**Hand-over after the customer visit: pan-tilt wildlife warning camera**

The customer builds and looks after warning posts along forest edges. They need an outdoor pan-tilt camera that spots elephants and big cats by day and night, recognises them on the spot, lights the scene in infrared and warns people with a flashing white light. They will take 50 a year.

- **Motion:** pan without end at up to 30°/s. Tilt 45° up and down at up to 15°/s. Rated output is 6 N m in pan and 12 N m in tilt.
- **Load:** it must work in a 20 m/s wind, with 0.5 kg in reserve for a later sensor on the front.
- **Power loss:** the posts run on solar batteries. The camera must keep its aim when the power goes.
- **Supply and data:** 24 V, 80 W at most, and 100 Mbit Ethernet, both by cable from the pole. Alerts also go out over the mobile network.
- **Weather:** IP66, monsoon rain, full sun, 45 °C air.
- **Mounting:** a flat pole plate with four M6 bolts from below on a 90 mm circle, and a 4 mm dowel. A solar panel sits above, so nothing may rise more than 650 mm over the plate at any tilt.
- **Mass:** 10 kg at most, as one person carries it up a ladder.
- **Their own modules go in:** a thermal core, two 38 mm square network cameras, and a computer and a modem on 42 x 50 mm boards (7 W and 3 W).
- **Upkeep:** their crew must reach fuses and sensors with the unit on its pole. Motors, belts, bearings and seals must be catalogue sizes.
- **Cost:** 4,000 US dollars a unit to build, modules included, with all tooling written off over the first 50.

The designer's answer:

**A tall head that must not drift**

The tilt load comes first. The head side, with fork, lamp and roof electronics, adds up to about 3.85 kg, and the reserve makes it 4.35 kg. I estimate its mass centre 0.21 m above the tilt axis and 0.02 m in front of it. With the head tilted 45° down both count alike, as 0.23 m together. At 45° that is 4.35 × 9.81 × 0.23 × sin 45° = 7 N m. A 20 m/s wind presses with 240 Pa; on about 0.055 m² with a drag factor of 1.2 that is 16 N, and at 0.27 m it adds 4.3 N m. The sum is just over 11 N m, so the rated 12 N m is a real working load.

I could remove most of it by running the tilt axis through the head's own middle. Head and hood are about 290 tall and 210 deep, so the axis would have to stand some 180 mm above the pan housing. Motor, belt and worm would then sit up there in a second sealed housing. I keep the axis low instead, at 117 mm, and put both drives in one sealed body. A counterweight doesn't rescue this layout: 4.35 kg × 0.23 m is 1 kg m, which takes 10 kg at a 100 mm lever. That is the whole mass allowance, so the drive carries the moment.

The aim must hold without power. A planetary gearbox would waste less, but the head would drive it backwards, so it needs a brake. I choose a one-start worm of module 1.25 and 18 mm pitch diameter, with a 50-tooth bronze wheel. Its lead angle is 4°, so it locks while the friction in the mesh stays above about 0.065. Good grease may go lower. At 0.05, the 7 N m of gravity leaves 33 N mm on the tilt worm, and full wind makes it about 53. On each worm I therefore add a bronze disc, pressed on the motor plate by a spring. On the tilt worm 25 N would hold only 37 N mm for sure, so its spring gives 51 N: 51 N × 9.75 mm × 0.15 = 75 N mm at the least. A side wind on the tilted head can turn the pan worm too. There the rated 6 N m leaves 28 N mm, and a 25 N spring with its 37 is enough. That is with dry discs: greased, at a friction of about 0.1, they hold only 50 and 24. So the worms need sealed 608 bearings, not the shielded ones drawn. Disc and spring take 8.5 mm, the room of a pulley's hub, so neither worm pulley has one and their set screws sit in the teeth.

The price is efficiency. I reckon on a third for belt and worm together. Both axes use the same worm set, and a belt stage ahead of it makes up the ratio:

| | Pan | Tilt |
|---|---|---|
| Belt, teeth | 20 to 40 | 16 to 48 |
| Total ratio | 100 | 150 |
| Motor speed at full speed | 500 rpm | 375 rpm |
| Motor torque needed at the rated load, with the disc | 0.22 N m | 0.29 N m |
| Motor's holding torque | 0.42 N m | 0.55 N m |

Of the torque needed, the discs take 0.04 N m in pan and 0.05 N m in tilt, should their friction reach 0.3. Both motors are NEMA 17 steppers. What they still give at those speeds on 24 V has to be measured.

Two 6005 bearings carry the pan axis, 26 mm apart, with the wheel between them. The overturning moment of about 12 N m puts 12 / 0.026 = 460 N on each, against a static rating of some 6.5 kN. Two 6004 bearings carry the tilt shaft. Each side arm sits on that shaft with a 4 x 4 key. If one arm took all 12 N m, the key would press with 12 / 0.0095 = 1,260 N on about 9 mm², or 140 MPa. The 6061 arm yields at about 275 MPa.

**Turning for ever in the rain**

Endless pan rules out a cable that winds up, so a 12-way slip ring sits in the foot. Four ways a pole at 2 A give 8 A, where 80 W at 24 V asks 3.3 A; the other four carry Ethernet. The pan spindle stands still and is hollow. A printed guide turns inside it with the body, drives the ring's rotor and keeps the leads off the steel. Tilt only swings, so four loose twisted pairs in a free loop are enough there. They enter the hollow tilt shaft, where potting resin seals the bore.

The 117 mm axis height comes from this stack. The tilt wheel's rim runs just 0.6 mm above the level of the nut on the pan spindle.

The body is a drum 162 across and 96 wide on a lower box. Milled from solid, it would start as about 7 kg of billet and end mostly as chips. A die-casting tool can't be written off over 50 units. I sand cast two A356 halves with 4 mm walls and 1.5° draft, and machine only the seats and joints. Between them stands a 10 mm milled frame that carries the tilt drive and the motion board, so either half comes off and leaves motor, belt and worm in place. The halves meet the frame metal to metal at six screw pads. Silicone gaskets between the pads are squeezed from 1.5 to 1.15 mm. Lip seals close both shafts, an O-ring closes the neck, and a membrane vent lets the body breathe.

**Seeing, and staying cool**

The head is a box behind an 8.5 mm faceplate with three windows. The thermal core's window is germanium, since glass blocks its 8 to 14 µm band. Faceplate and rear hatch each seal on a 160 x 2 mm O-ring. Its groove is 514 mm long and stretches it by 1%; a cord spliced to length would be no catalogue size. Body, faceplate, rear hatch and hood are sintered in PA12 and painted. Moulds for these four, written off over 50 units, would break the cost aim. The plastic hood also lets the mobile antenna sit dry beneath its roof, where a metal one would screen it.

Computer and modem go on top, each in its own milled case on an aluminium plate. Their heat passes through the plate to a finned cooler with a fan, in the hood's shade. The lamp, with its infrared and white LEDs, fills the hood's front.

A fork of two 10 mm aluminium cheeks holds the head. They lean out 6° with its sides, and are pocketed to 3.5 mm to save mass. Fork, platform, arms and base are milled from stock, as 50 a year needs no more than fixtures.

**Building it, and reaching it from a ladder**

Assembly starts at the pan housing: seal, lower bearing, spindle, wheel, cap with the upper bearing. Each drive is built on the bench. The pan drive slides into mesh and is clamped through oversize holes. The tilt drive stands on two dowels, because its mesh is shut in. Then come frame, base and slip ring, tilt shaft, the two halves, arms, platform, fork, head and hood.

In the field, four screws open the side cover over the main fuses. The hood unplugs and slides off to the rear after four screws; behind it, ten screws open the hatch on the head's fuses, and four more free the chassis with the sensors. A belt is a bigger job. The head comes off with fork and platform, then the arms and one shell half. From a ladder the loose head could be dropped, so the camera first comes down whole, by its four bolts. I accept that for a closed body.

**Check against the brief**

- Endless pan at 30°/s with 6 N m: the slip ring gives the endless turn; speed and torque are to be tested.
- Tilt ±45°: met. The switches trip at 46.5° and the hard stop is at 48°.
- Tilt 12 N m at 15°/s: to be tested. Wind and reserve ask just over 11 N m by estimate.
- Aim held without power: to be tested, with vibration, wind and warm grease. At a friction of 0.05, gravity and full wind together leave about 53 N mm on the tilt worm, against the dry disc's 75. The rated 6 N m leaves 28 N mm on the pan worm, against 37. Below a friction of about 0.045 either may still slip. If one does, it needs a stiffer spring. This is the point I trust least.
- 24 V, 80 W: 24 × (1.5 + 1.7) A = 77 W on paper, but the discs take up to 2 W each at full speed. That can make 81 W, a miss, so the motion board must slow one axis while the lamp is lit; to be measured.
- 100 Mbit Ethernet through the slip ring, and the mobile link: to be tested.
- Recognition by day and night, infrared and white light: to be tested, at ranges the customer has yet to name.
- IP66, full sun and 45 °C: to be tested. The heat in head, roof cases and motors must be worked out first. The weak spot is where the gasket ends butt against the neck's O-ring; it needs a bead of sealant.
- Pole plate: met, with four M6 threads 14 deep on a 90 mm circle and a hole for the 4 mm dowel.
- Height: met. The top is 540 mm when level, and 557 mm at worst, tilted back 16°, of the 650 allowed.
- Mass: my budget is 7 kg and the pieces add up to about 8. Met on paper against 10 kg; the first unit gets weighed.
- Customer's modules: the 42 x 50 boards fit their 44 x 53 pockets. The screw patterns, and two 5 mm holes for leads through each board, are assumed; not shown until the customer confirms them.
- Fuses and sensors reached on the pole: met, with 4 screws for the main fuses, 14 for the head's and 18 for the sensors.
- Catalogue wear parts: met for motors, belts, bearings, shaft seals and O-rings; missed for the flat gaskets, which are cut to shape from sheet. Will the customer take gaskets cut from catalogue sheet? The worm is ordered with a flat and a circlip groove.
- Cost: not costed; that must be done against the 4,000 dollars before release. Sand casting, printing, one worm set for both axes and standard motors serve it.

design.py (build123d, millimetres) builds the pieces and their assembly, and ends with product, the parts list, where each made piece names the folder of its shop programs. Its other words: bodies: what moves as one, the first standing still; joins: how the copies of a body hold; joints: a tree, each at 0 in the pose drawn; couples: gears, screws, belts and cables; followers: pushed along until they touch; cables: drawn only; order: each copy with the way it comes from, and how far; show: about six seconds of the product at work; stands: false if it is held, hung or bolted down; mounted: what a wall, door or bench holds; in_place: wound, tied or threaded where it sits; yearly: how many are made in a year; spec: the ratings, loads, sizes and flows of such a product; aside: pushed off its place meanwhile; drives: what moves each axis; tools: tool points with their payload. Part 1 of 4:

FILE: design.py
"""Pan-tilt wildlife warning camera: a hooded sensor head in a fork, on a two-axis worm positioner."""

import functools
import math

from build123d import *


# ---------------------------------------------------------------- general
LEAD_IN = 0.5  # chamfer at seats and shaft ends
GASKET_T, GASKET_GAP = 1, 0.8  # silicone sheet, free and clamped
SEAM_T, SEAM_GAP = 1.5, 1.15  # the same in the main seam, either side of the centre frame
CUSHION_T, CUSHION_GAP = 3, 2  # closed-cell foam under the windows, free and clamped
WASHER_T, WASHER_GAP = 1.2, 1  # sealing washers of the glands and the vent, free and clamped
TIGHT, SNUG = 0.02, 0.008  # interference of a seat (N7) and of a journal (k5)
PITCH = {2: 0.4, 3: 0.5, 4: 0.7, 5: 0.8, 6: 1}  # metric coarse threads
CLEAR = {2: 2.4, 3: 3.4, 4: 4.5, 5: 5.5, 6: 6.6}  # clearance holes
SINK = 2.24  # head of an ISO 10642 screw, in thread diameters

# ---------------------------------------------------------------- axes
TILT_Z = 117  # the tilt axis crosses the pan axis here
TILT_RANGE, TILT_STOP = 45, 48

# ---------------------------------------------------------------- base
BASE_W, BASE_H, BASE_CORNER = 80, 23, 8
MOUNT_PCD, MOUNT_THREAD = 90, 14  # four M6 bolts come up through the pole plate
MOUNT_PIN, MOUNT_PIN_HOLE = (-34, 16), (4.03, 8)  # a 4 mm dowel in the pole plate fixes the azimuth
LID_D, LID_T, LID_SEAT, LID_PCD = 62, 3, 4, 55
BASE_ROOM_D, BASE_ROOM_Z = 48, 15
GLAND_Z, SUPPLY_X, NETWORK_Y = 12.5, -10, 4
GLAND_THREAD, GLAND_DRILL, GLAND_WAY, GLAND_REACH = 8.5, 11, 8.5, 19  # depth of thread and tap drill; cable way and its depth
SLIP_D, SLIP_L, SLIP_FLANGE, SLIP_FLANGE_T, SLIP_PCD = 22, 19, 42, 2.4, 35

# ---------------------------------------------------------------- pan joint
PAN_BEARING, TILT_BEARING, WORM_BEARING = (25, 47, 12), (20, 42, 12), (8, 22, 7)  # 6005, 6004, 608
PAN_SEAL, TILT_SEAL = (30, 42, 5), (20, 35, 5)
SPINDLE_Z, SPINDLE_FLANGE, SPINDLE_FLANGE_T, SPINDLE_PCD, SPINDLE_BORE, SPINDLE_TOP = 20, 48, 6, 36, 15, 84.5
SPINDLE_ROOM = (22.5, 12.5)  # takes the slip ring
SPINDLE_RELIEF = (22.8, 2.5)  # behind the M25 x 1.5 thread
SPINDLE_PIN, SPINDLE_PIN_HOLE = (19, 60), (3.1, 4.2)  # radius, angle; its blind hole in the flange
SPINDLE_RING, RING_GROOVE = (44, 1.5), (2, 1.15)  # O-ring under the flange; width and depth of its groove
SPINDLE_TURN, SPINDLE_SLOT = 36, (2, 1, 75)  # its key and the cam's slot lie at this angle; the slot's width, depth and lower end
FLOOR_Z, DECK_T, DECK_W, DECK_CORNER = 31, 9, 80, 6
NECK_D, NECK_PLAY, NECK_L, NECK_LIP = 50, 0.05, 4, 1.5  # the neck centres the frame
SHELL_NECK_D = NECK_D + 0.1  # the shells meet only its O-ring
NECK_RING, NECK_RING_DOWN = (47, 1.5), 2  # O-ring, stretched round the neck; its middle under the deck
PAN_WASHER = (46.6, 39.2, 0.6, 4)  # outside, bore, thickness, waves; 3 high when free, 250 N when fitted
LOWER_BEARING_Z = 36
PAN_BOSS_R, WHEEL_ROOM_R, PAN_WALL_Y = 28, 34, 19
PAN_CAP_T, PAN_CAP_LIP, PAN_CAP_HOLE = 7, 2, 43.5
CAP_SCREWS = [(s * x, y) for s in (-1, 1) for x, y in ((31, -31), (35.5, 13))]
CAP_PINS = [(s * 35.5, -17) for s in (-1, 1)]
FRAME_SCREW_Y, FRAME_THREAD = 34, 9.5
SIDE_SCREWS, SIDE_THREAD = [(-30, 42), (11, 42)], 11  # y and z of the two M6 through the right shell
GUIDE_TUBE, GUIDE_Z, GUIDE_W, GUIDE_T = (14, 12), (33, 88), 14, 3  # lead guide
ROTOR_D, ROTOR_BUSH_L, ROTOR_FLANGE_T, BUSH_SLIT = 7.8, 6.5, 1, 0.3  # the slip ring's rotor, and the slit bush by which the guide drives it
GUIDE_KNEE, GUIDE_POST, GUIDE_SCREWS = -19, (-29.5, 78), [(-36.3, s * 3.8) for s in (-1, 1)]
CLAMP_AT, CLAMP_TONGUE = (-33, -21), (6, 2.5, 1.5)  # where the head cable is tied; the tongue's width, thickness and room underneath
CLAMP_SLEEVE, CLAMP_SQUEEZE = (6, 4.5, 14), 0.2  # silicone sleeve under the tie: outside, bore, length
PAN_HALL_R = 26

# ---------------------------------------------------------------- worm drive, the same on both axes
MODULE, TEETH, PRESSURE_ANGLE, BACKLASH = 1.25, 50, 20, 0.06
WORM_PD, WORM_THREAD, WORM_NECK, WORM_END, WORM_FLAT = 18, 27, 12, 46, 20.5
LEAD_ANGLE = math.degrees(math.asin(MODULE / WORM_PD))
WORM_LEAD = math.pi * MODULE / math.cos(math.radians(LEAD_ANGLE))
WHEEL_PD = TEETH * WORM_LEAD / math.pi
CENTRES = (WHEEL_PD + WORM_PD) / 2
WHEEL_OD, WHEEL_FACE, WHEEL_L, WHEEL_HUB, WHEEL_BORE = 65.8, 12, 14, 32, 25
WHEEL_HOLES, WHEEL_HOLE_PCD, WHEEL_HOLE_D = 8, 44, 9
WHEEL_KEY, ARM_KEY = (5, 12, 3, 2.3), (4, 10, 2.5, 1.8)  # DIN 6885, small for hollow shafts: width, length, depth in shaft and hub
CARRIER_HALF, CARRIER_SEAT, CARRIER_LIP, CARRIER_LIP_D = 15, 24, 2, 16
WORM_SHIM = 0.3  # chosen from 0.1 to 0.5 so that the worm has no end float
CARRIER_FOOT, CARRIER_EAR, CARRIER_ARC, CARRIER_FOOT_ARC, CARRIER_HOLE = 5, 4.5, 33.8, 31.5, 4.8
CARRIER_SCREWS = [(-31, 24), (31, 24), (31, 35)]
CARRIER_PINS, DOWEL, DOWEL_HOLE = [(s * 36, 16) for s in (-1, 1)], (4, 12), 4.03  # two dowels fix the tilt mesh, which is shut in when the shaft finds its place
PLATE_T, PLATE_HALF, PLATE_HOLE, PLATE_SLIDE = 2, 20, 17, 2
PLATE_SCREWS = [(-8, 12), (11, 11), (11, -10.5)]  # from the worm's axis
MOTOR_S, MOTOR_P, MOTOR_PILOT, MOTOR_D = 42.3, 31, 22, 5  # NEMA 17
BELT_PITCH, PULLEY_HUB = 2, 7  # GT2
DRAG_DISC, DRAG_SHIM, DRAG_FITTED = (22, 1.5), (14, 0.5), 5.7  # bronze disc on each worm; the spring's seat and its fitted length
DRAG_WIRES, DRAG_COIL, DRAG_TURNS, DRAG_FREE = (1, 1.2), 10, 2, 10.7  # wire in pan and tilt, mean diameter; 4.9 and 10.2 N/mm, so 25 and 51 N as fitted
CLIP_T, CLIP_GROOVE, CLIP_LUG = 0.8, (7.6, 0.9), 3.2  # DIN 471 for an 8 mm shaft
DRAG_L = DRAG_DISC[1] + DRAG_FITTED + DRAG_SHIM[1] + CLIP_T
# teeth and gap (to the plate): of the motor's pulley, then the worm's; out: the motor stands this much further out than the worm;
# foot: the carrier's foot lies on the motor's side (1) or away from it; turn: how the rotor stands in the belt's teeth
PAN_DRIVE = dict(motor=38, shaft=18, belt=6, belt_teeth=75, teeth=(20, 40), gap=(0.5, DRAG_L), out=1.5, foot=-1, turn=3)
TILT_DRIVE = dict(motor=48, shaft=24, belt=10, belt_teeth=75, teeth=(16, 48), gap=(2.3, 10.3), out=7, foot=1, turn=-10)
PAN_WHEEL_Z = LOWER_BEARING_Z + PAN_BEARING[2] + WHEEL_L / 2
UPPER_BEARING_Z = PAN_WHEEL_Z + WHEEL_L / 2
PAN_CAM_Z = UPPER_BEARING_Z + PAN_BEARING[2]
CAM_R, CAM_LOBE, CAM_LOBE_HALF, CAM_T, CAM_SCREW_ANGLE, MAGNET = 16.5, 21, 8, 6, 90 + SPINDLE_TURN, (3, 2)
CAM_HUB, CAM_X = (31, 0.5), 5.5  # the hub bears on a bearing's inner ring only; the tilt cams begin this far from the middle
CAM_DOG, DIMPLE = (1.95, 0.75), (2, 1)  # the set screw's dog point, and its hole in the tilt shaft

# ---------------------------------------------------------------- body
DRUM_R, BODY_HALF, BODY_EDGE = 81, 48, 5
BOX_HALF, BODY_Z, BOX_CORNER = 61, 25, 8
FRAME_T, FRAME_RIM = 10, 4.5  # the band between the two seams
RIM_X, RIM_PAD_R = FRAME_T / 2, 3.8  # the shells meet the frame on a pad round each screw; the gaskets lie in the rebate between
SHELL_H = BODY_HALF - RIM_X
WALL, DRAFT, STOCK = 4, 1.5, 1.5  # cast wall, draft and machining stock
BAY_X, BAY_TOP, BAY_EDGE, BAY_NOTCH = 59, 109, 4, 33
COVER_T, COVER_HALF, COVER_Z, COVER_NOTCH = 2.5, 55, (43, 103), 39.5
COVER_SCREWS = [(s * 49, z - TILT_Z) for s in (-1, 1) for z in (51, 97)]
WINDOW_HALF, WINDOW_Z, WINDOW_NOTCH = 41, (48, 82), 45  # behind the cover
COVER_FOAM, COVER_REBATE = 2, (4.5, 1.3)  # foam gasket; width and depth of its rebate round the window
SHELL_SCREWS = [(s * y, z) for s in (-1, 1) for y, z in ((35.5, 65), (73, 13), (53.5, -84.5))]  # from the tilt axis
SLEEVES, SLEEVE_D, SLEEVE_L, SLEEVE_DEPTH = [SHELL_SCREWS[0], SHELL_SCREWS[5]], 6, 20, 6  # each end stays 1 off the floor of its bore
SHELL_BOSS_R, SHELL_SCREW_X, SHELL_SCREW_BORE = 6, 42, 7.5
FLOOR_LAND, LAND_Z, LAND_PLAY = (47, 6.5), FLOOR_Z - 0.2, 0.3  # milled room for the pan housing: half width, corner; its floor; play on the left
SIDE_BOSS_R, SIDE_SPOT, SIDE_SEAL = 7, (12, STOCK), (11, 6.7, 1)  # at the two M6: boss, spot face and bonded seal
BODY_VENT, VENT_BOSS, VENT_SPOT = (36, -35), (12, 39), (21, STOCK)  # M12 membrane vent in the right shell: place; radius and inner face of its boss; spot face
WEB = [(-5, -24), (-5, 9), (90, 9), (90, 25), (-25.5, 25), (-25.5, 57), (-35.5, 65), (-90, 65), (-90, -14), (-52, -14), (-47, -33), (-35, -33), (-14, -24)]
WEB_WINDOW_AT, WEB_WINDOW = (-49, 0), (22, 18, 4.5)  # lightens the web below the drivers' pad
WEB_RING_R, MESH_DROP = 20, 3.2  # the ring ties the two stop flanks together; the shaft goes in this much lower, under the worm

# ---------------------------------------------------------------- tilt joint
TILT_BEARING_X, TILT_BOSS_R, SEAL_BOSS_X, SEAL_BOSS_R, SEAL_LIP, SEAL_LIP_D = 29, 24.5, 50, 22, 1.5, 22
TILT_WHEEL_X = TILT_BEARING_X - WHEEL_L / 2
PAN_SEAT, TILT_SEAT = PAN_BEARING[1] + 0.01, TILT_BEARING[1] + 0.01  # H7: these outer rings slide
WAVE_WASHER, WAVE_GAP = (41, 34, 0.5, 4), 2  # outside, bore, thickness, waves; 3 high when free, 200 N when fitted
SHAFT_END, SHAFT_END_D, SHAFT_BORE, SHAFT_COLLAR = 64.5, 19, 10.5, 30
SHAFT_WEB = 9  # both bores end this far from the middle
CABLE_IN, CABLE_OUT = (-21, 15, 7), (-60, 21, 6)  # slots in the shaft: middle, length, width; the outer one is open to the end
CABLE_IN_ANGLE, SHAFT_BUSH_L, POTTING_L = 160, 4, 10  # the inner slot looks forward and a little up; behind it a bush dams the resin that seals the bore
HEAD_CABLE_D, HEAD_CABLE_R = 5, 15  # its least bend radius, where it lies still
PAIR_D, PAIR_PITCH = 1.6, 2  # its four twisted pairs, which alone run on from the resin
HORN_WALL, HORN_WRAP, HORN_FLARE, HORN_WINDOW, HORN_LUG, HORN_R = 2, 230, 45, (9.5, 3.8), 2.5, 15  # angles round the shaft and along each flank; the flanks' radius
STOP_PIN, STOP_PIN_R, STOP_ANGLE, STOP_ROOM_R, SHAFT_ROOM_R = (8, 20), 22, 170, 23.5, 13  # the pin lands on 6 mm of flank or more
SWITCH_ANGLE, SWITCH_R, SWITCH_PITCH, SWITCH_ROLLER = 201, 34, 9.5, 6.3
SWITCH_PLATE, SWITCH_PLATE_BACK, SWITCH_SLOTS, SWITCH_SLIDE = (17, 23, 2), 19, (10, 14), 2.4  # its slots: pitch, distance behind the switch's screws, travel
LOBE_ANGLES = (SWITCH_ANGLE - 64.5, SWITCH_ANGLE + 60.1)  # each cam trips its switch at 46.5 degrees
TILT_HALL_R, TILT_HALL_ANGLE, HALL_PITCH = 26, 145, 11

# ---------------------------------------------------------------- boards
BOARD_T = 1.6
MOTION_OUTLINE = [(43, -12), (70, -12), (70, 3), (65.5, 6), (65.5, 33), (45, 56), (27, 56), (27, -2), (43, -2)]
MOTION_HOLES, MOTION_POST = [(31.5, 2.5), (65, 0), (41, 51)], 3
MOTION_PLUGS = dict(feed=(50.5, 37.2), pan=(33.5, 19), tilt=(57, 29.5), tilt_home=(47.4, -8.4), limits=(56.5, -8.4), pan_home=(65.6, -8.4))
DRIVERS, DRIVER_PAD = [(42.5, 19), (57, 19)], (25, 12, 3.5)  # under both stepper drivers a gap pad leads their heat into the frame
POWER_SIZE, POWER_CORNER, POWER_Z, POWER_HOLES, POWER_POST = (77, 23), 2, 60, [(25, -7.3), (-5, -7.3)], 7
POWER_PLUGS = dict(motion=28, head=16.5, head_data=6.5, ring_data=-5, ring_a=-15.5, ring_b=-27)
FUSE_SIZE, FUSE_H, FUSE_HOLES = (63, 26), 38, [(-27, 0), (27, 0)]
FUSE_PLUGS = dict(supply=(-16, -9), serial=(-3, -9), hood=(12, -9), upper=(-17, 9), fan=(-8.5, 9), switch=(0, 9), thermal=(8.5, 9), lower=(17, 9))

# ---------------------------------------------------------------- arms, platform and fork
ARM_X, ARM_T, ARM_R, ARM_WAIST, ARM_FLARE, ARM_TOP, ARM_EDGE = 51, 11, 31, (30, 48), (42, 79), 87, 2
ARM_SCREWS = [(s * 24, 77) for s in (-1, 1)]
ARM_GROOVE = (7, 8.5, 83)  # for the head cable: width, depth, end
ARM_POCKETS, ARM_POCKET_DEPTH = [(s * 16.5, 42, 18, 42) for s in (-1, 1)], 7.5  # middle and size
HUB_R, HUB_TOP_R, HUB_H, HUB_EDGE = 28, 21, 8, 3
HUB_POCKET, HUB_SPILL, ARM_DRAIN = 4.5, 16, (6, 2.5)  # rain that follows the cable into the shaft spills over its end, and runs down a groove in the arm behind the cap
HUB_SCREWS = [(-12, -12), (12, 12)]
PLATFORM_W, PLATFORM_L, PLATFORM_H, PLATFORM_T, PLATFORM_EDGE, PLATFORM_Z = 110, 90, 55, 5, 4, 240
PLATFORM_NOTCH, GLAND_WINDOW = (8, 19), (66, 52, 8)  # the window lets the head's plug through
FOOT_SIZE, FOOT_EARS, FOOT_T = (102, 80), (118, 46), 6
FOOT_SCREWS = [(x, y) for x in (-45, 45) for y in (-32, 32)]
LEAN = 6  # of the head's sides and the cheeks
CHEEK_T, CHEEK_HALF, CHEEK_H, CHEEK_NECK, CHEEK_WAIST, CHEEK_SLOT = 10, 48, 149, 22, (15, 26), (21, 40)
CHEEK_SCREWS = [(x, y) for x in (-35, 35) for y in (50, 88)]
CHEEK_BORE = (9.5, 5.5)
CHEEK_FOOT_SCREWS = (-14, 0, 14)
CHEEK_POCKETS = [(0, 27, 40, 18), *[(s * 34.5, y, 19, h) for s in (-1, 1) for y, h in ((69, 22), (115, 38))]]  # middle and size
CHEEK_POCKET_DEPTH = 6.5
HOOD_SCREWS, HOOD_SEAT = [(x, 141) for x in (-27, 27)], 14

# ---------------------------------------------------------------- head; heights count from its underside
HEAD_Z, FACE_Y, FACE_T, HEAD_DEPTH, HEAD_H = 252, -72, 8.5, 116, 198
HEAD_Y = FACE_Y + FACE_T
CHIN, JAW, BROW_H, CROWN = 36, (52, 24), 168, 44
HEAD_WALL, HEAD_RIM, HEAD_RIM_T, HATCH_T = 3.5, 11, 7, 4
CORD_D, CORD_AT, CORD_GROOVE, HATCH_LIP = 2, 9.9, (2.6, 1.5), (11.5, 2, 5)  # O-ring 160 x 2 inside the screws, stretched by 1 %; the lip's inset, width and height
FACE_SCREWS = [(s * x, y) for s in (-1, 1) for x, y in ((24, 5.5), (46.5, 27), (54.5, 101), (60.5, 166), (33, 192))]
FACE_SCREW_HOLE = 3.7  # wide clearance for M3 in faceplate and hatch, as they and the body are sintered apart
FACE_SCREW_SINK, FACE_EDGE, THERMAL_BEVEL, PORT_BEVEL = 2.5, 1.2, 3, 0.8
THERMAL_H, THERMAL_PORT, THERMAL_LAND, GERMANIUM = 153, (40, 48), FACE_T - 1.5 - CUSHION_GAP, (48, 56, 1.5)
PORTS, PORT_LAND, GLASS_LAP, GLASS_T = [(86, 28), (31, 20)], 1.5, 3, 2  # height, diameter
RETAINER_T, RETAINER_SCREWS = 3.5, [(s * x, y) for s in (-1, 1) for x, y in ((20, 52), (30, 122), (30, 176))]
CHASSIS_AT, CHASSIS_T, CHASSIS_INSET = 46, 3, 12.5
CHASSIS_SCREWS = [(s * x, y) for s in (-1, 1) for x, y in ((37, 62), (46, 150))]
CHASSIS_WAYS = [(-36, 88), (36, 88), (-31, 166)]
CAMERA_P, THERMAL_P = 34, 30  # hole patterns of a 38 mm board camera and of the thermal core
CONVERTER_H, CONVERTER_P, HUB_UNIT_H, HUB_UNIT_P = 120.5, 76, 78, (48, 36)
FAN_H, FAN_P, FAN_POST, VENT_H, DESICCANT, DESICCANT_H = 158, 32, 10, 34, (44, 36, 12), 85
GROMMET = (12, 8, 3)  # hole, bore, panel
HEAD_SOCKET_X, HOOD_SOCKET_AT, HOOD_PLUG_LEAN = 17, (34, 122), 25  # M12 sockets (IEC 61076-2-101) in the floor and the hatch
SOCKET_THREAD, SOCKET_FLANGE, SOCKET_TAIL, PLUG_IN, PLUG_BEND, PLUG_ARM = 16, 4, 11, 8.5, 26, 27
CHEEK_Z = PLATFORM_Z + FOOT_T
CHEEK_X = JAW[0] - (HEAD_Z + JAW[1] - CHEEK_Z) * math.tan(math.radians(LEAN))

# ---------------------------------------------------------------- hood; x, y and z as it stands
HOOD_Y, HOOD_TOP, HOOD_WALL, HOOD_FRONT, HOOD_FLOOR = -120, 519, 3, 4, (463, 467, -52)
HOOD_SIDE = [(HOOD_Y, HOOD_TOP), (HOOD_Y, 461), (-101, 431), (-75, 384), (-36, 359), (48, 362), (76, 394), (90, 428), (88, 448), (-62, HOOD_TOP)]
HOOD_FACETS = [[(67, HOOD_Y, HOOD_TOP), (80, HOOD_Y, 463), (67, -62, HOOD_TOP)], [(70, -49, 506), (87, -58, 433), (81, 88, 430)], [(87, -58, 433), (81, -38, 360), (81, 88, 430)]]
HOOD_OPENING, HOOD_TAB, HOOD_POST = (62.5, 67, 515), (503, 4), (28, -58)
HOOD_BLEND, HOOD_EDGE, HOOD_BEVEL = 30, 2, 1  # of the creases between its facets, of its outer edges and of the opening
HOOD_WINDOW, HOOD_OUTLET = (90, -106, -61.5), (50, -85, -62)  # width, front and back: under the roof plate, and in the floor under the heat sink
LAMP_SIZE, LAMP_POCKET, LAMP_Y, LAMP_PANE_T, LAMP_TAPE = (122, 46, 24), (104, 37, 10), -109.5, 3, 0.5
LAMP_BAR, LAMP_BAR_DEPTH, LAMP_BAR_PROUD = (86, 5, 13), 10.5, 1  # length, height, above the middle
LAMP_SCREWS = [(x, y) for x in (-56.5, 56.5) for y in (-17, 17)]
LAMP_FOOT_SCREWS, LAMP_BOARD_SCREWS = [(x, 13) for x in (-56.5, 56.5)], [(x, 0) for x in (-46, 46)]
LAMP_FINS, LAMP_FIN_PITCH, LAMP_SLOT, LAMP_BOARD = 8, 10, (6, 11), (100, 26)
LAMP_WAY, LAMP_WAY_D, LAMP_TAP_DRILL, LAMP_THREAD = (46, -14), 6, 9.2, (7, 8.5)  # for its socket: place, way for the leads, tap drill, depths of thread and drill
LAMP_BOARD_UP, LAMP_PLUG_AT, LAMP_PAD_T = 3.5, (8, -5.8), 0.25  # the board is bonded to the housing by thermal tape
LAMP_Z = HOOD_FLOOR[1] + LAMP_SIZE[1] / 2
ROOF_Y, ROOF_PLATE = -88, (132, 65, 3)
CASE_X, CASE, CASE_POCKET = 32, (63, 64, 18), (44, 53, 15.5)
CASE_GROOVES, CASE_GROOVE, CASE_GROOVE_PITCH = 4, (1.5, 3), 3.4  # count; width, depth
CASE_SCREWS, CASE_MIDDLE_SCREWS = [[(x, y) for x in (-25.2, 25.2) for y in ys] for ys in ((-22, 22), (0,))]
CASE_PORT = (14, 6.5, 7)  # width, height, middle above the rim
CASE_PORT_DEPTH, CASE_PANEL = 10, (9, 13)  # the flat round the port: middle above the rim, height
COMPUTER_FRONT, MODEM_FRONT = (-14.5, -10, 33), (-2, -2, 22)  # port's middle; middle and width of the flat panel round it
MODULE_SCREWS, CASE_VENT, MODULE_WAY_D = [(-16, -8), (16, 12)], (0, -9, 3), 5
CASE_SOCKET, CASE_ENTRY = (5, 15), (-7, 21.5)  # outward and back from a case's middle: its M8 socket; the fan's gland or the antenna's socket
M8_THREAD, M8_PITCH, M8_TAIL, M8_FLANGE, M8_NUT = 10, 0.75, 6.5, (13, 3), (12, 2.5)  # M8 sockets (IEC 61076-2-104)
M8_IN, M8_BEND, M8_ARM, M8_STRAIGHT = 6.5, 22, 22, 36  # their plugs
FAN_GLAND, FAN_LEAD_D, SMA_D, SMA_PITCH, SMA_L, SMA_PLUG, SMALL_FLATS = (6, 12), 2, 6.35, 0.706, 11, (4.5, 15), 8  # M6 gland: thread, height; SMA (1/4-36) and its plug: reach, length
JUNCTION, JUNCTION_AT, JUNCTION_WALL, JUNCTION_EAR = (40, 26, 13), (0, 25, 453), 1.5, (3.5, 3)  # cup in which the hood loom is spliced and potted; radius and thickness of its ears
JUNCTION_SCREWS, JUNCTION_WAY_Z, JUNCTION_GRIP = [(s * 24.5, -8) for s in (-1, 1)], 6, 8  # the jackets reach this far in
TRUNK, BRANCHES = (5, 6), dict(Computer=(-13, 5.5), Modem=(3, 4.5), Lamp=(13, 4.5))  # place along the cup's right or front wall, and diameter
SINK_W, SINK_H, SINK_BASE, SINK_FINS, SINK_FIN, SINK_RIB = 38, 50, 6, 6, 1.4, 6  # comb profile with a rib for the fan's screws at each side
SINK_Y, SINK_FLANGE, ROOF_FAN_DOWN = (-93, -79, -62), 3, 29  # front of its flange, front and back of its fins
ANTENNA, ANTENNA_ALONG = (96, 21, 0.8), 70  # stuck under the sloping roof, this far behind the ridge
CASE_BAND, HEAT_BLOCK, PAD_T, PAD_GAP = 3, (22, 20, 2), 1.5, 1.2  # gasket width; block's size and offset; its thermal pad, free and clamped


# ================================================================ features that several pieces share
UP = (Align.CENTER, Align.CENTER, Align.MIN)
DOWN = (Align.CENTER, Align.CENTER, Align.MAX)


def polar(r, angle):
    return r * math.cos(math.radians(angle)), r * math.sin(math.radians(angle))


def ring_of(pcd, count, start):
    return [polar(pcd / 2, start + 360 * k / count) for k in range(count)]


def square_of(w, h, at=(0, 0)):
    return [(at[0] + sx * w / 2, at[1] + sy * h / 2) for sx in (-1, 1) for sy in (-1, 1)]


def mirrored(half):
    """The whole outline from its right half, which runs upward."""
    return [*half, *[(-x, y) for x, y in reversed(half)]]


def level(z, down=False):
    """A face at height z that looks up, or down."""
    return Location((0, 0, z), (0, 180 * down, 0))


def facing(origin, normal):
    return Location(Plane(origin, z_dir=normal))


def spots(points, z, down=False):
    return Locations(*[Pos(x, y) * level(z, down) for x, y in points])


def bore(d, depth):
    Cylinder(d / 2, depth, align=DOWN, mode=Mode.SUBTRACT)


def sunk(d, depth, mouth):
    """A hole with a 90 degree countersink."""
    bore(d, depth)
    Cone(d / 2, mouth / 2, (mouth - d) / 2, align=DOWN, mode=Mode.SUBTRACT)


def seat(d, depth):
    sunk(d, depth, d + 2 * LEAD_IN)


def tap_drill_depth(m, depth):
    return depth + 1.6 * PITCH[m]


def tapped(m, depth):
    """A blind thread with its tap drill."""
    bore(m, depth)
    bore(m - PITCH[m], tap_drill_depth(m, depth))


def near(vertices, points, within=0.6):
    return [v for v in vertices if any(math.hypot(v.X - x, v.Y - y) < within for x, y in points)]


def corners(face, inner):
    """The sharp corners of a face: those that point into it (inner), or out of it."""
    found = []
    for vertex in face.vertices():
        at = Vector(vertex)
        ways = [e.tangent_at(0) if (e.position_at(0) - at).length < 1e-4 else -e.tangent_at(1) for e in face.edges() if not e.is_closed and any((Vector(v) - at).length < 1e-4 for v in e.vertices())]
        if len(ways) == 2 and (middle := ways[0] + ways[1]).length > 0.05 and face.is_inside(at + middle.normalized() * 0.05) != inner:
            found.append(vertex)
    return found


def turned(profile):
    """A solid of revolution from (diameter, z) corners."""
    with BuildPart() as body:
        with BuildSketch(Plane.XZ):
            Polygon(*[(d / 2, z) for d, z in profile], align=None)
        revolve(axis=Axis.Z)
    return body.part


def flat_piece(sketch, thickness):
    with BuildPart() as piece:
        extrude(sketch, amount=thickness, dir=(0, 0, 1))
    return piece.part


def pockets(places, depth):
    """Lightening pockets in the face at z = 0."""
    with BuildSketch() as outlines:
        for x, y, w, h in places:
            with Locations((x, y)):
                RectangleRounded(w, h, 4.5)
    extrude(outlines.sketch, amount=depth, mode=Mode.SUBTRACT)


def side(s, x):
    """On the tilt axis, looking out to the right (1) or left (-1); Y is up."""
    return Location(Plane((s * x, 0, TILT_Z), x_dir=(0, s, 0), z_dir=(s, 0, 0)))


def front(y, z):
    """Looking forward; X is to the right and Y is up."""
    return Location(Plane((0, y, z), x_dir=(1, 0, 0), z_dir=(0, -1, 0)))


def cheek_place(s):
    out, drop = polar(1, LEAN)
    return Location(Plane((s * CHEEK_X, 0, CHEEK_Z), x_dir=(0, s, 0), z_dir=(s * out, 0, -drop)))


HEAD = front(HEAD_Y, HEAD_Z)
HOOD = Pos(0, HOOD_Y, HOOD_TOP)


# ================================================================ base and pan joint
MOUNT_HOLES, LID_SCREWS = ring_of(MOUNT_PCD, 4, 45), ring_of(LID_PCD, 4, 45)
SPINDLE_SCREWS, SLIP_SCREWS = ring_of(SPINDLE_PCD, 3, 90), ring_of(SLIP_PCD, 3, 30)
GLANDS = [(16, (SUPPLY_X, -BASE_W / 2, GLAND_Z), (0, -1, 0)), (12, (BASE_W / 2, NETWORK_Y, GLAND_Z), (1, 0, 0))]  # M16 x 1.5, M12 x 1.5
FRAME_SCREWS = [(0, s * FRAME_SCREW_Y) for s in (-1, 1)]
POWER_POSTS = [facing((-DECK_W / 2, -x, POWER_Z + y - FLOOR_Z), (-1, 0, 0)) for x, y in POWER_HOLES]
SIDE_HOLES = [facing((DECK_W / 2, y, z - FLOOR_Z), (1, 0, 0)) for y, z in SIDE_SCREWS]
PAN_HALL_SCREWS = [(s * HALL_PITCH / 2, -PAN_HALL_R) for s in (-1, 1)]


def make_base():
    with BuildPart() as base:
        with BuildSketch():
            RectangleRounded(BASE_W, BASE_W, BASE_CORNER)
        extrude(amount=BASE_H)
        with spots(MOUNT_HOLES, 0, down=True):
            tapped(6, MOUNT_THREAD)
        with spots([MOUNT_PIN], 0, down=True):
            bore(*MOUNT_PIN_HOLE)
            bore(MOUNT_PIN_HOLE[0] - 0.2, MOUNT_PIN_HOLE[1] + 0.6)
        with Locations(level(BASE_H)):
            seat(SPINDLE_FLANGE, BASE_H - SPINDLE_Z)
            bore(SPINDLE_ROOM[0], BASE_H)
        with BuildSketch(Plane.XY.offset(SPINDLE_Z)):  # groove for the O-ring
            Circle(SPINDLE_FLANGE / 2)
            Circle(SPINDLE_FLANGE / 2 - RING_GROOVE[0], mode=Mode.SUBTRACT)
        extrude(amount=-RING_GROOVE[1], mode=Mode.SUBTRACT)
        with Locations(level(0, down=True)):
            bore(LID_D, LID_SEAT)
            bore(BASE_ROOM_D, BASE_ROOM_Z)
        with spots(LID_SCREWS, LID_SEAT, down=True):
            tapped(3, 6)
        with spots(SPINDLE_SCREWS, BASE_ROOM_Z, down=True):
            sunk(CLEAR[5], 6, SINK * 5)
        with spots(SLIP_SCREWS, SPINDLE_Z):
            bore(3, SPINDLE_Z - BASE_ROOM_Z)
        with spots([polar(*SPINDLE_PIN)], SPINDLE_Z):
            bore(3 - TIGHT, SPINDLE_Z - BASE_ROOM_Z)
        for m, at, way in GLANDS:
            with Locations(facing(at, way)):
                bore(m, GLAND_THREAD)
                bore(m - 1.5, GLAND_DRILL)
                bore(GLAND_WAY, GLAND_REACH)
    return base.part


def make_base_lid():
    with BuildPart() as lid:
        Cylinder(LID_D / 2 - 0.3, LID_T, align=UP)
        with spots(LID_SCREWS, 0, down=True):
            sunk(CLEAR[3], LID_T, SINK * 3)
    return lid.part


def make_base_gasket():
    with BuildSketch() as gasket:
        Circle(LID_D / 2 - 0.3)
        Circle(BASE_ROOM_D / 2, mode=Mode.SUBTRACT)
        with Locations(*LID_SCREWS):
            Circle(CLEAR[3] / 2, mode=Mode.SUBTRACT)
    return flat_piece(gasket.sketch, GASKET_T)


def keyway(key, d, z, turn):
    """The pocket for a form A key in a shaft of diameter d along Z."""
    width, length, depth, _ = key
    with BuildSketch(Plane(Rot(0, 0, turn) * Location(Plane((d / 2 - depth, 0, z), x_dir=(0, 0, 1), z_dir=(1, 0, 0))))) as pocket:
        SlotOverall(length, width)
    extrude(pocket.sketch, amount=width, mode=Mode.SUBTRACT)


def spindle_profile():
    land, journal, c = PAN_SEAL[0], PAN_BEARING[0], LEAD_IN
    shoulder, thread, top = LOWER_BEARING_Z - SPINDLE_Z, PAN_CAM_Z + CAM_T - SPINDLE_Z, SPINDLE_TOP - SPINDLE_Z
    flange, relief = SPINDLE_FLANGE - 0.04, thread - SPINDLE_RELIEF[1]
    return [(journal - 4 * c, top), (journal, top - 2 * c), (journal, thread), (SPINDLE_RELIEF[0], thread), (SPINDLE_RELIEF[0], relief), (journal, relief), (journal, shoulder),
            (land - c, shoulder), (land, shoulder - 2 * c), (land, SPINDLE_FLANGE_T), (flange, SPINDLE_FLANGE_T), (flange, c), (flange - 2 * c, 0)]


FLANGE_SCREWS, FLANGE_PIN = ring_of(SPINDLE_PCD, 3, 90 - SPINDLE_TURN), polar(SPINDLE_PIN[0], SPINDLE_PIN[1] - SPINDLE_TURN)


def make_pan_spindle():
    width, depth, start = SPINDLE_SLOT
    with BuildPart() as spindle:
        add(turned([(0, SPINDLE_TOP - SPINDLE_Z), *spindle_profile(), (0, 0)]))
        with Locations(level(SPINDLE_TOP - SPINDLE_Z)):
            seat(SPINDLE_BORE, SPINDLE_TOP)
        with Locations(level(0, down=True)):
            bore(*SPINDLE_ROOM)
        keyway(WHEEL_KEY, WHEEL_BORE, PAN_WHEEL_Z - SPINDLE_Z, 0)
        with BuildSketch(Plane((WHEEL_BORE / 2 - depth, 0, SPINDLE_TOP - SPINDLE_Z), x_dir=(0, 0, 1), z_dir=(1, 0, 0))):  # the cam's dog slides down this slot
            SlotOverall(2 * (SPINDLE_TOP - start), width)
        extrude(amount=width, mode=Mode.SUBTRACT)
        with spots(FLANGE_SCREWS, SPINDLE_FLANGE_T):
            bore(5, SPINDLE_FLANGE_T)
        with spots([FLANGE_PIN], 0, down=True):
            bore(*SPINDLE_PIN_HOLE)
    return spindle.part


def pan_plan():
    """The front of the deck with the bearing boss; the worm carrier lies behind it."""
    with BuildSketch() as plan:
        RectangleRounded(DECK_W, DECK_W, DECK_CORNER)
        with Locations((0, PAN_WALL_Y)):
            Rectangle(2 * DECK_W, DECK_W, align=(Align.CENTER, Align.MIN), mode=Mode.SUBTRACT)
        Circle(PAN_BOSS_R)
        fillet(corners(plan.face(), inner=True), 4.5)
    return plan.sketch


def make_pan_housing():
    top, boss = UPPER_BEARING_Z - FLOOR_Z, LOWER_BEARING_Z + PAN_BEARING[2] - FLOOR_Z - 0.5
    with BuildPart() as housing:
        with BuildSketch():
            RectangleRounded(DECK_W, DECK_W, DECK_CORNER)
        extrude(amount=DECK_T)
        extrude(pan_plan(), amount=top)
        Cylinder((NECK_D - NECK_PLAY) / 2, NECK_L, align=DOWN)
        with BuildSketch(Plane.XY.offset(-NECK_RING_DOWN)):  # groove for the O-ring
            Circle(NECK_D / 2)
            Circle(NECK_D / 2 - RING_GROOVE[1], mode=Mode.SUBTRACT)
        extrude(amount=RING_GROOVE[0] / 2, both=True, mode=Mode.SUBTRACT)
        with Locations(level(top)):
            bore(2 * WHEEL_ROOM_R, top - boss)
        with Locations(level(boss)):
            seat(PAN_SEAT, boss - (LOWER_BEARING_Z - WAVE_GAP - FLOOR_Z))
            bore(PAN_SEAL[1], boss + NECK_L - NECK_LIP)
            bore(PAN_SEAL[0] + 3, top)
        with spots(CAP_SCREWS, top):
            tapped(4, 9)
        with spots(CAP_PINS, top):
            bore(DOWEL[0] - TIGHT, 8)
        with spots(CARRIER_SCREWS, DECK_T):
            bore(4, DECK_T)
        with spots(FRAME_SCREWS[:1], 0, down=True):
            tapped(4, FRAME_THREAD)
        with spots(FRAME_SCREWS[1:], DECK_T):
            bore(4, DECK_T)
        with Locations(*SIDE_HOLES):
            tapped(6, SIDE_THREAD)
        with Locations(*POWER_POSTS):
            tapped(3, 7)
    return housing.part


def make_pan_cap():
    top = PAN_BEARING[2] + PAN_CAP_LIP
    with BuildPart() as cap:
        extrude(pan_plan(), amount=PAN_CAP_T)
        with BuildSketch() as boss:
            Circle(PAN_BOSS_R)
            with Locations((0, -PAN_HALL_R - 1)):  # pad for the home switch
                Rectangle(20, 12)
            fillet(corners(boss.face(), inner=True), 4.2)
            fillet(corners(boss.face(), inner=False), 2)
        extrude(amount=top)
        with Locations(level(0, down=True)):
            seat(PAN_BEARING[1] - TIGHT, PAN_BEARING[2])
            bore(PAN_CAP_HOLE, top)
        with spots(CAP_SCREWS, PAN_CAP_T):
            bore(CLEAR[4], PAN_CAP_T)
        with spots(CAP_PINS, PAN_CAP_T):
            bore(DOWEL_HOLE, PAN_CAP_T)
        with spots(PAN_HALL_SCREWS, top):
            tapped(2, 5)
        with spots(GUIDE_SCREWS, PAN_CAP_T):
            bore(3, PAN_CAP_T)
    return cap.part


CAP_Z = UPPER_BEARING_Z + PAN_CAP_T


def make_lead_guide():
    """Stands on the pan cap and turns with it: its tube lines the fixed spindle and drives the slip ring's rotor, its tongue takes the head cable's tie."""
    (outside, inside), (bottom, top), t = GUIDE_TUBE, [z - CAP_Z for z in GUIDE_Z], GUIDE_T
    (post_x, post_z), (tongue_w, tongue_t, under) = GUIDE_POST, CLAMP_TONGUE
    with BuildPart() as guide:
        with BuildSketch(Plane.XZ):
            Polygon((0, top - t), (0, top), (GUIDE_KNEE - 1, top), (post_x - t, post_z - CAP_Z + 1.5), (post_x - t, t), (-DECK_W / 2, t), (-DECK_W / 2, 0), (post_x, 0), (post_x, post_z - CAP_Z), (GUIDE_KNEE, top - t), align=None)
        extrude(amount=GUIDE_W / 2 - 0.2, both=True)
        with Locations((0, 0, bottom)):
            Cylinder(outside / 2, top - bottom, align=UP)
        with Locations(level(top), level(bottom, down=True)):
            sunk(inside, top - bottom, inside + 0.6)
        with Locations((CLAMP_AT[0], 0, under)):
            Box(tongue_w, 4 - CLAMP_AT[1], tongue_t, align=(Align.CENTER, Align.MAX, Align.MIN))
        with spots(GUIDE_SCREWS, t):
            bore(CLEAR[3], t)
            Cylinder(3.1, t, align=UP, mode=Mode.SUBTRACT)
    return guide.part


def make_index_cam():
    """Carries the home magnet; on the tilt shaft its lobe also trips a limit switch."""
    touch = CAM_LOBE_HALF + math.degrees(math.acos(CAM_R / CAM_LOBE))
    with BuildPart() as cam:
        with BuildSketch(Plane.XY.offset(CAM_HUB[1])):
            Circle(CAM_R)
            Polygon(polar(CAM_R, -touch), polar(CAM_LOBE, -CAM_LOBE_HALF), polar(CAM_LOBE, CAM_LOBE_HALF), polar(CAM_R, touch), align=None)
        extrude(amount=CAM_T - CAM_HUB[1])
        Cylinder(CAM_HUB[0] / 2, CAM_T, align=UP)
        with Locations(level(CAM_T)):
            seat(WHEEL_BORE + 0.03, CAM_T)
        with Locations(CAM_MAGNET):
            bore(MAGNET[0] + 0.1, MAGNET[1])
        with Locations(CAM_THREAD):
            bore(3, 6)
    return cam.part


CAM_MIDDLE = (CAM_T + CAM_HUB[1]) / 2
CAM_MAGNET = facing((polar(CAM_LOBE, CAM_LOBE_HALF)[0], 0, CAM_MIDDLE), (1, 0, 0))
CAM_THREAD = Rot(0, 0, CAM_SCREW_ANGLE) * facing((CAM_R, 0, CAM_MIDDLE), (1, 0, 0))


# ================================================================ worm drive: the wheel turns about Z, the worm lies along X at +Y
WORM_OD, WORM_ROOT = WORM_PD + 2 * MODULE, WORM_PD - 2.5 * MODULE
WORM_GROOVE = lambda d: WORM_LEAD / 2 + BACKLASH + (d - WORM_PD) * math.tan(math.radians(PRESSURE_ANGLE))
WHEEL_LIGHTENING = ring_of(WHEEL_HOLE_PCD, WHEEL_HOLES, 180 / WHEEL_HOLES)


def wheel_gap(z):
    """The gap on +Y at height z, as the hob leaves it: there the thread is a rack that rolls on the pitch circle."""
    pitch_r, floor = WHEEL_PD / 2, CENTRES - math.sqrt((WORM_OD / 2 + 0.2 * MODULE) ** 2 - z ** 2)

    def rack(y, s):
        return s * ((WORM_LEAD - WORM_GROOVE(2 * math.hypot(CENTRES - y, z))) / 2 + BACKLASH) - WORM_LEAD * math.atan2(z, CENTRES - y) / (2 * math.pi)

    def flank(y, s):
        x = (pitch_r - y) * 0.002 / (rack(y + 0.001, s) - rack(y - 0.001, s))
        return Vector(x, y, z).rotate(Axis.Z, math.degrees((x - rack(y, s)) / pitch_r))

    heights = [floor + (WHEEL_OD / 2 + 0.1 - floor) * k / 3 for k in range(4)]
    left, right = ([flank(y, s) for y in heights] for s in (-1, 1))
    with BuildLine() as gap:
        Spline(*right)
        Polyline(right[-1], right[-1] + (0, 1), left[-1] + (0, 1), left[-1])
        Spline(*reversed(left))
        Polyline(left[0], (rack(floor, -1), floor - 0.1, z), (rack(floor, 1), floor - 0.1, z), right[0])
    return Face(gap.wire())


def make_worm_wheel():
    """Bought with its worm; the rim is throated, so that they touch along a line."""
    gap = loft([wheel_gap((WHEEL_FACE + 0.4) * k / 4) for k in range(-2, 3)])
    with BuildPart() as wheel:
        Cylinder(WHEEL_OD / 2, WHEEL_FACE)
        Torus(CENTRES, WORM_PD / 2 - MODULE, mode=Mode.SUBTRACT)
        add([Rot(0, 0, 360 * k / TEETH) * gap for k in range(TEETH)], mode=Mode.SUBTRACT)
        Cylinder(WHEEL_HUB / 2, WHEEL_L)
        with Locations(level(WHEEL_L / 2), level(-WHEEL_L / 2, down=True)):
            seat(WHEEL_BORE + 0.01, WHEEL_L)
        Box(WHEEL_BORE / 2 + WHEEL_KEY[3], WHEEL_KEY[0], WHEEL_L, align=(Align.MIN, Align.CENTER, Align.CENTER), mode=Mode.SUBTRACT)
        with spots(WHEEL_LIGHTENING, WHEEL_L / 2):
            bore(WHEEL_HOLE_D, WHEEL_L)
    return wheel.part


def worm_profile():
    d, shoulder, thread, c = WORM_BEARING[0] + SNUG, CARRIER_SEAT - WORM_BEARING[2], WORM_THREAD / 2, LEAD_IN
    half = [(d, shoulder), (WORM_NECK, shoulder), (WORM_NECK, thread), (WORM_ROOT - 1, thread), (WORM_OD, thread - 2)]
    end = WORM_BEARING[0] - 0.02  # the pulley slides on
    clip, (root, width) = CARRIER_SEAT + PLATE_T + DRAG_L, CLIP_GROOVE
    groove = [(end, clip), (root, clip), (root, clip - width), (end, clip - width)]
    return [(end - 2 * c, WORM_END), (end, WORM_END - c), *groove, (end, CARRIER_SEAT + 1), (d, CARRIER_SEAT), *half, *[(dia, -z) for dia, z in reversed(half)], (d, c - CARRIER_SEAT), (d - 2 * c, -CARRIER_SEAT)]


def make_worm():
    over = WORM_OD + 0.6
    with BuildSketch(Plane.XZ) as groove:
        Polygon((WORM_ROOT / 2, -WORM_GROOVE(WORM_ROOT) / 2), (over / 2, -WORM_GROOVE(over) / 2), (over / 2, WORM_GROOVE(over) / 2), (WORM_ROOT / 2, WORM_GROOVE(WORM_ROOT) / 2), align=None)
    one_turn = sweep(groove.sketch, Helix(WORM_LEAD, WORM_LEAD, WORM_PD / 2), is_frenet=True)
    with BuildPart() as worm:
        add(turned([(0, WORM_END), *worm_profile(), (0, -CARRIER_SEAT)]).rotate(Axis.Z, 45))
        for k in range(-4, 4):
            add(Pos(0, 0, k * WORM_LEAD) * one_turn, mode=Mode.SUBTRACT)
        with Locations((0, WORM_BEARING[0] / 2 - 0.5, WORM_END)):  # flat for the pulley's set screw
            Box(10, 2, WORM_FLAT, align=(Align.CENTER, Align.MIN, Align.MAX), mode=Mode.SUBTRACT)
    return worm.part


def make_drag_disc():
    """Turns with its worm and is sprung against the motor plate."""
    with BuildSketch() as disc:
        Circle(DRAG_DISC[0] / 2)
        Circle(WORM_BEARING[0] / 2 + 0.08, mode=Mode.SUBTRACT)
        with Locations((0, WORM_BEARING[0] / 2 - 0.4)):
            Rectangle(WORM_BEARING[0], 1, align=(Align.CENTER, Align.MIN))
    return flat_piece(disc.sketch, DRAG_DISC[1])


def make_drag_spring(wire):
    return make_tube(DRAG_COIL + wire, DRAG_COIL - wire, DRAG_FITTED)


def make_pan_drag_spring():
    return make_drag_spring(DRAG_WIRES[0])


def make_tilt_drag_spring():
    return make_drag_spring(DRAG_WIRES[1])


TILT_FOOT = TILT_WHEEL_X - RIM_X  # from the tilt worm to the frame


def plate_screws(drive):
    return [(x, -drive["foot"] * y) for x, y in PLATE_SCREWS]


def make_carrier(drive, sole, pins=()):
    """Its foot reaches from a flank of the block to z = sole."""
    end, ear_y = CARRIER_SEAT + CARRIER_LIP, CARRIER_SCREWS[0][1]
    with BuildSketch() as block:
        with Locations((CARRIER_LIP / 2, CENTRES)):
            Rectangle(end + CARRIER_SEAT, 2 * CARRIER_HALF)
    with BuildPart() as carrier:
        with BuildSketch(Plane.XY.offset(sole)) as foot:
            add(block.sketch)
            with Locations((0, ear_y)):
                SlotCenterToCenter(2 * CARRIER_SCREWS[1][0], 2 * CARRIER_EAR)
            with Locations((CARRIER_SCREWS[2][0] - CARRIER_EAR, (ear_y + CARRIER_SCREWS[2][1]) / 2)):
                RectangleRounded(4 * CARRIER_EAR, CARRIER_SCREWS[2][1] - ear_y + 2 * CARRIER_EAR, CARRIER_EAR)
            for pin, screw in zip(pins, CARRIER_SCREWS):
                SlotCenterPoint((Vector(pin) + screw) / 2, pin, 2 * CARRIER_EAR)
            Circle(CARRIER_FOOT_ARC, mode=Mode.SUBTRACT)
            fillet(corners(foot.sketch_local.face(), inner=True), 4.2)
        extrude(amount=abs(sole) - CARRIER_HALF + CARRIER_FOOT, dir=(0, 0, -drive["foot"]))
        with BuildSketch():
            add(block.sketch)
            Circle(CARRIER_ARC, mode=Mode.SUBTRACT)
            with Locations((0, CARRIER_ARC)):  # window for the wheel, between the bearing seats
                RectangleRounded(2 * (CARRIER_SEAT - WORM_BEARING[2]), 20, 6.3, align=(Align.CENTER, Align.MAX), mode=Mode.SUBTRACT)
        extrude(amount=CARRIER_HALF, both=True)
        with spots(CARRIER_SCREWS, sole, down=sole < 0):  # oversize, to set the pan mesh
            bore(CARRIER_HOLE, CARRIER_HALF)
        for pin in pins:
            with spots([pin], sole):
                sunk(DOWEL_HOLE, CARRIER_HALF, DOWEL_HOLE + 0.6)
        with Locations(facing((-CARRIER_SEAT, CENTRES, 0), (-1, 0, 0))):
            seat(WORM_BEARING[1], 2 * CARRIER_SEAT + WORM_SHIM)
            bore(CARRIER_LIP_D, 2 * end)
        with Locations(*[facing((-CARRIER_SEAT, CENTRES + y, z), (-1, 0, 0)) for y, z in plate_screws(drive)]):
            tapped(3, 7)
    return carrier.part


def make_worm_carrier():
    return make_carrier(PAN_DRIVE, -CARRIER_HALF)

def make_tilt_carrier():
    return make_carrier(TILT_DRIVE, TILT_FOOT, CARRIER_PINS)


def pitch_radii(drive):
    return [n * BELT_PITCH / (2 * math.pi) for n in reversed(drive["teeth"])]


def belt_centres(drive):
    r1, r2 = pitch_radii(drive)
    runs = drive["belt_teeth"] * BELT_PITCH - math.pi * (r1 + r2)
    return (runs + math.sqrt(runs ** 2 - 8 * (r1 - r2) ** 2)) / 4


def motor_at(drive):
    return drive["out"], math.sqrt(belt_centres(drive) ** 2 - drive["out"] ** 2)


def make_motor_plate(drive):
    """Caps the worm's bearing and carries the motor in slots, which tension the belt."""
    x, y = motor_at(drive)
    c, h, notch = CARRIER_HALF, PLATE_HALF, 6
    round_foot = {-1: [(-c + 1, c), (-c + 1, -c + notch), (-notch, -c + notch), (-notch, -c + 0.5), (c, -c + 0.5)],
                  1: [(-notch, TILT_FOOT + 1), (-notch, c - notch), (-c + 1, c - notch), (-c + 1, -c - 1), (c, -c - 1)]}
    with BuildPart() as plate:
        with BuildSketch() as outline:
            Polygon((c, c), (x + h, y - h - 1), (x + h, y + h + 1), (x - h, y + h + 1), (x - h, y - h - 1), *round_foot[drive["foot"]], align=None)
            fillet(outline.vertices(), 2)
            Circle(PLATE_HOLE / 2, mode=Mode.SUBTRACT)
            with Locations(*plate_screws(drive)):
                Circle(CLEAR[3] / 2, mode=Mode.SUBTRACT)
            with Locations((x, y)):
                SlotCenterToCenter(PLATE_SLIDE, MOTOR_PILOT + 0.4, rotation=90, mode=Mode.SUBTRACT)
            with Locations(*square_of(MOTOR_P, MOTOR_P, (x, y))):
                SlotCenterToCenter(PLATE_SLIDE, CLEAR[3], rotation=90, mode=Mode.SUBTRACT)
        extrude(amount=PLATE_T)
    return plate.part


def make_pan_motor_plate():
    return make_motor_plate(PAN_DRIVE)


def make_tilt_motor_plate():
    return make_motor_plate(TILT_DRIVE)


# ================================================================ body: the tilt axis is Z, Y is up, the rim lies at z = 0
def body_outline(inset=0, floor=None):
    """The drum on its box."""
    bottom = (BODY_Z + inset if floor is None else floor) - TILT_Z
    with BuildSketch() as outline:
        Circle(DRUM_R - inset)
        with Locations((0, bottom)):
            Rectangle(2 * (BOX_HALF - inset), -bottom - 20, align=(Align.CENTER, Align.MIN))
        fillet(outline.vertices().group_by(Axis.Y)[0], BOX_CORNER - inset)
        fillet(corners(outline.face(), inner=True), BOX_CORNER + inset)
    return outline.sketch


def arm_swing(r):
    """The room that a side arm sweeps: a round bottom with flanks at the stop angle."""
    touch, (rise, run) = polar(r, -TILT_STOP), polar(100, TILT_STOP)
    with BuildSketch() as room:
        Circle(r)
        Polygon(*mirrored([touch, (touch[0] + run, touch[1] + rise)]), align=None)
    return room.sketch


def notched(half, heights, notch, corner):
    """A rounded rectangle under the tilt axis, less the swing of the arm."""
    with BuildSketch() as outline:
        with Locations((0, heights[0] - TILT_Z)):
            Rectangle(2 * half, heights[1] - heights[0], align=(Align.CENTER, Align.MIN))
        add(arm_swing(notch), mode=Mode.SUBTRACT)
        fillet(corners(outline.face(), inner=False), corner)
    return outline.sketch


def drafted(sketch, top, edge):
    """Drawn from the parting to top, with a rounded edge there."""
    with BuildPart() as form:
        extrude(Pos(0, 0, -STOCK) * sketch, amount=top + STOCK, dir=(0, 0, 1), taper=DRAFT)
        fillet(form.edges().group_by(Axis.Z)[-1], edge)
    return form.part


def cast_boss(r, start, end):
    """A boss of radius r at start that thickens toward its wall at end."""
    grown = r + abs(end - start) * math.tan(math.radians(DRAFT))
    return turned([(0, start), (2 * r, start), (2 * grown, end), (0, end)])


TILT_SCREWS, TILT_PINS = ([(-x, y) for x, y in points] for points in (CARRIER_SCREWS, CARRIER_PINS))
SIDE_BOSSES = [(y, z - TILT_Z) for y, z in SIDE_SCREWS]
DECK_SIDE = DECK_W / 2 - RIM_X


@functools.cache
def shell_skin(left):
    """The outside as poured, with stock on the rim, the seal boss and the cover's seat."""
    with BuildPart() as skin:
        add(drafted(body_outline(), SHELL_H, BODY_EDGE))
        if left:
            add(drafted(notched(BOX_HALF, (BODY_Z, BAY_TOP), BAY_NOTCH, BOX_CORNER), BAY_X - RIM_X + STOCK, BAY_EDGE))
        add(cast_boss(SEAL_BOSS_R, SEAL_BOSS_X - RIM_X + STOCK, SHELL_H - WALL))
    return skin.part


@functools.cache
def shell_room(left):
    """What the sand core leaves hollow; it keeps stock on the floor, the pads and the bearing boss."""
    inside, bay, floor, mouth = SHELL_H - WALL, BAY_X - RIM_X, FLOOR_Z + STOCK + 0.2, TILT_BEARING_X - RIM_X - STOCK
    with BuildPart() as room:
        add(drafted(body_outline(WALL, floor), inside, 3))
        if left:
            add(drafted(notched(BOX_HALF - WALL, (floor, BAY_TOP - WALL), BAY_NOTCH + WALL, BOX_CORNER - WALL), bay - WALL, 2))
            for x, y in COVER_SCREWS:
                with BuildSketch(Plane.XY.offset(bay - 10)):
                    with Locations((x + math.copysign(4, x), y + 2 * (y > -40))):
                        RectangleRounded(17, 9 + 4 * (y > -40), 4.4)
                extrude(amount=10, taper=-DRAFT, mode=Mode.SUBTRACT)
        else:
            with Locations(BODY_VENT):
                add(cast_boss(VENT_BOSS[0], VENT_BOSS[1] - RIM_X, SHELL_H), mode=Mode.SUBTRACT)
            with Locations(*SIDE_BOSSES):
                add(cast_boss(SIDE_BOSS_R, DECK_SIDE - STOCK, SHELL_H), mode=Mode.SUBTRACT)
        for x, y in SHELL_SCREWS:  # each boss runs into the wall
            with BuildSketch(Plane.XY.offset(-STOCK)):
                with Locations(Pos(x, y) * Rot(0, 0, math.degrees(math.atan2(y, x))) * Pos(SHELL_BOSS_R, 0)):
                    SlotCenterToCenter(2 * SHELL_BOSS_R, 2 * SHELL_BOSS_R)
            extrude(amount=bay, taper=-DRAFT, mode=Mode.SUBTRACT)
        with BuildSketch(Plane.XZ) as boss:
            root = (TILT_BOSS_R + 0.5, inside)
            Polygon((TILT_BEARING[1] / 2 - 2, mouth), (TILT_BOSS_R, mouth), root, (root[0] + 5, inside), (root[0] + 5, inside + 1), (TILT_SEAL[1] / 2 - 4, inside + 1), align=None)
            fillet(near(boss.vertices(), [root]), 2.5)
        revolve(axis=Axis.Z, mode=Mode.SUBTRACT)
        with Locations(facing((0, floor + 3 - TILT_Z, -RIM_X), (0, 1, 0))):  # half of the opening for the pan neck
            Cylinder(NECK_D / 2 - STOCK, 15, align=DOWN)
    return room.part


NECK_HOLE = facing((0, FLOOR_Z + 4 - TILT_Z, 0), (0, 1, 0))


def floor_land():
    with BuildSketch() as land:
        with Locations((0, LAND_Z - TILT_Z)):
            RectangleRounded(2 * FLOOR_LAND[0], 20, FLOOR_LAND[1], align=(Align.CENTER, Align.MIN))
    return land.sketch


def bay_window(margin=0):
    with BuildSketch() as window:
        add(notched(WINDOW_HALF, WINDOW_Z, WINDOW_NOTCH, 4.5))
        if margin:
            offset(amount=margin)
    return window.sketch


def make_shell(left):
    turn, mouth, boss = (-1 if left else 1), TILT_BEARING_X - RIM_X, SEAL_BOSS_X - RIM_X
    sleeves = [(turn * x, y) for x, y in SLEEVES]
    with BuildPart() as shell:
        add(shell_skin(left))
        add(shell_room(left), mode=Mode.SUBTRACT)
        split(bisect_by=Plane.XY, keep=Keep.TOP)
        with Locations(level(boss + 2 * STOCK)):
            bore(2 * SEAL_BOSS_R + 4, 2 * STOCK)
        with Locations(level(mouth)):
            bore(2 * TILT_BOSS_R + 1, mouth)
        with Locations(level(mouth, down=True)):
            seat(TILT_SEAT, TILT_BEARING[2] + WAVE_GAP * left)
            bore(TILT_SEAL[1], boss - SEAL_LIP - mouth)
            bore(SEAL_LIP_D, boss)
        extrude(floor_land(), amount=DECK_SIDE + LAND_PLAY * left, mode=Mode.SUBTRACT)
        with Locations(Pos(0, 0, -RIM_X) * NECK_HOLE):
            bore(SHELL_NECK_D, 15)
        with BuildSketch():  # rebate for the gasket
            Rectangle(4 * DRUM_R, 4 * DRUM_R)
            with Locations(*SHELL_SCREWS):
                Circle(RIM_PAD_R, mode=Mode.SUBTRACT)
        extrude(amount=SEAM_GAP, mode=Mode.SUBTRACT)
        with spots(sleeves, 0, down=True):
            bore(SLEEVE_D + 0.03, SLEEVE_DEPTH)
            bore(SLEEVE_D - 0.2, SLEEVE_DEPTH + 0.6)
        if left:
            split(bisect_by=Plane.XY.offset(BAY_X - RIM_X), keep=Keep.BOTTOM)
            for margin, depth in ((0, WALL + 1), COVER_REBATE):
                extrude(Pos(0, 0, BAY_X - RIM_X) * bay_window(margin), amount=depth, dir=(0, 0, -1), mode=Mode.SUBTRACT)
            with spots(COVER_SCREWS, BAY_X - RIM_X):
                tapped(3, 6.5)
            with spots(SHELL_SCREWS, 0, down=True):
                tapped(4, 14)
        else:
            with spots([BODY_VENT], SHELL_H):
                bore(*VENT_SPOT)
                bore(12, BODY_HALF - VENT_BOSS[1])
            with spots(SIDE_BOSSES, SHELL_H):
                bore(*SIDE_SPOT)
                bore(CLEAR[6], SHELL_H - DECK_SIDE)
            with spots(SHELL_SCREWS, SHELL_H):
                bore(SHELL_SCREW_BORE, BODY_HALF - SHELL_SCREW_X)
                bore(CLEAR[4], SHELL_H)
    return shell.part


def make_left_shell():
    return make_shell(left=True)


def make_right_shell():
    return make_shell(left=False)
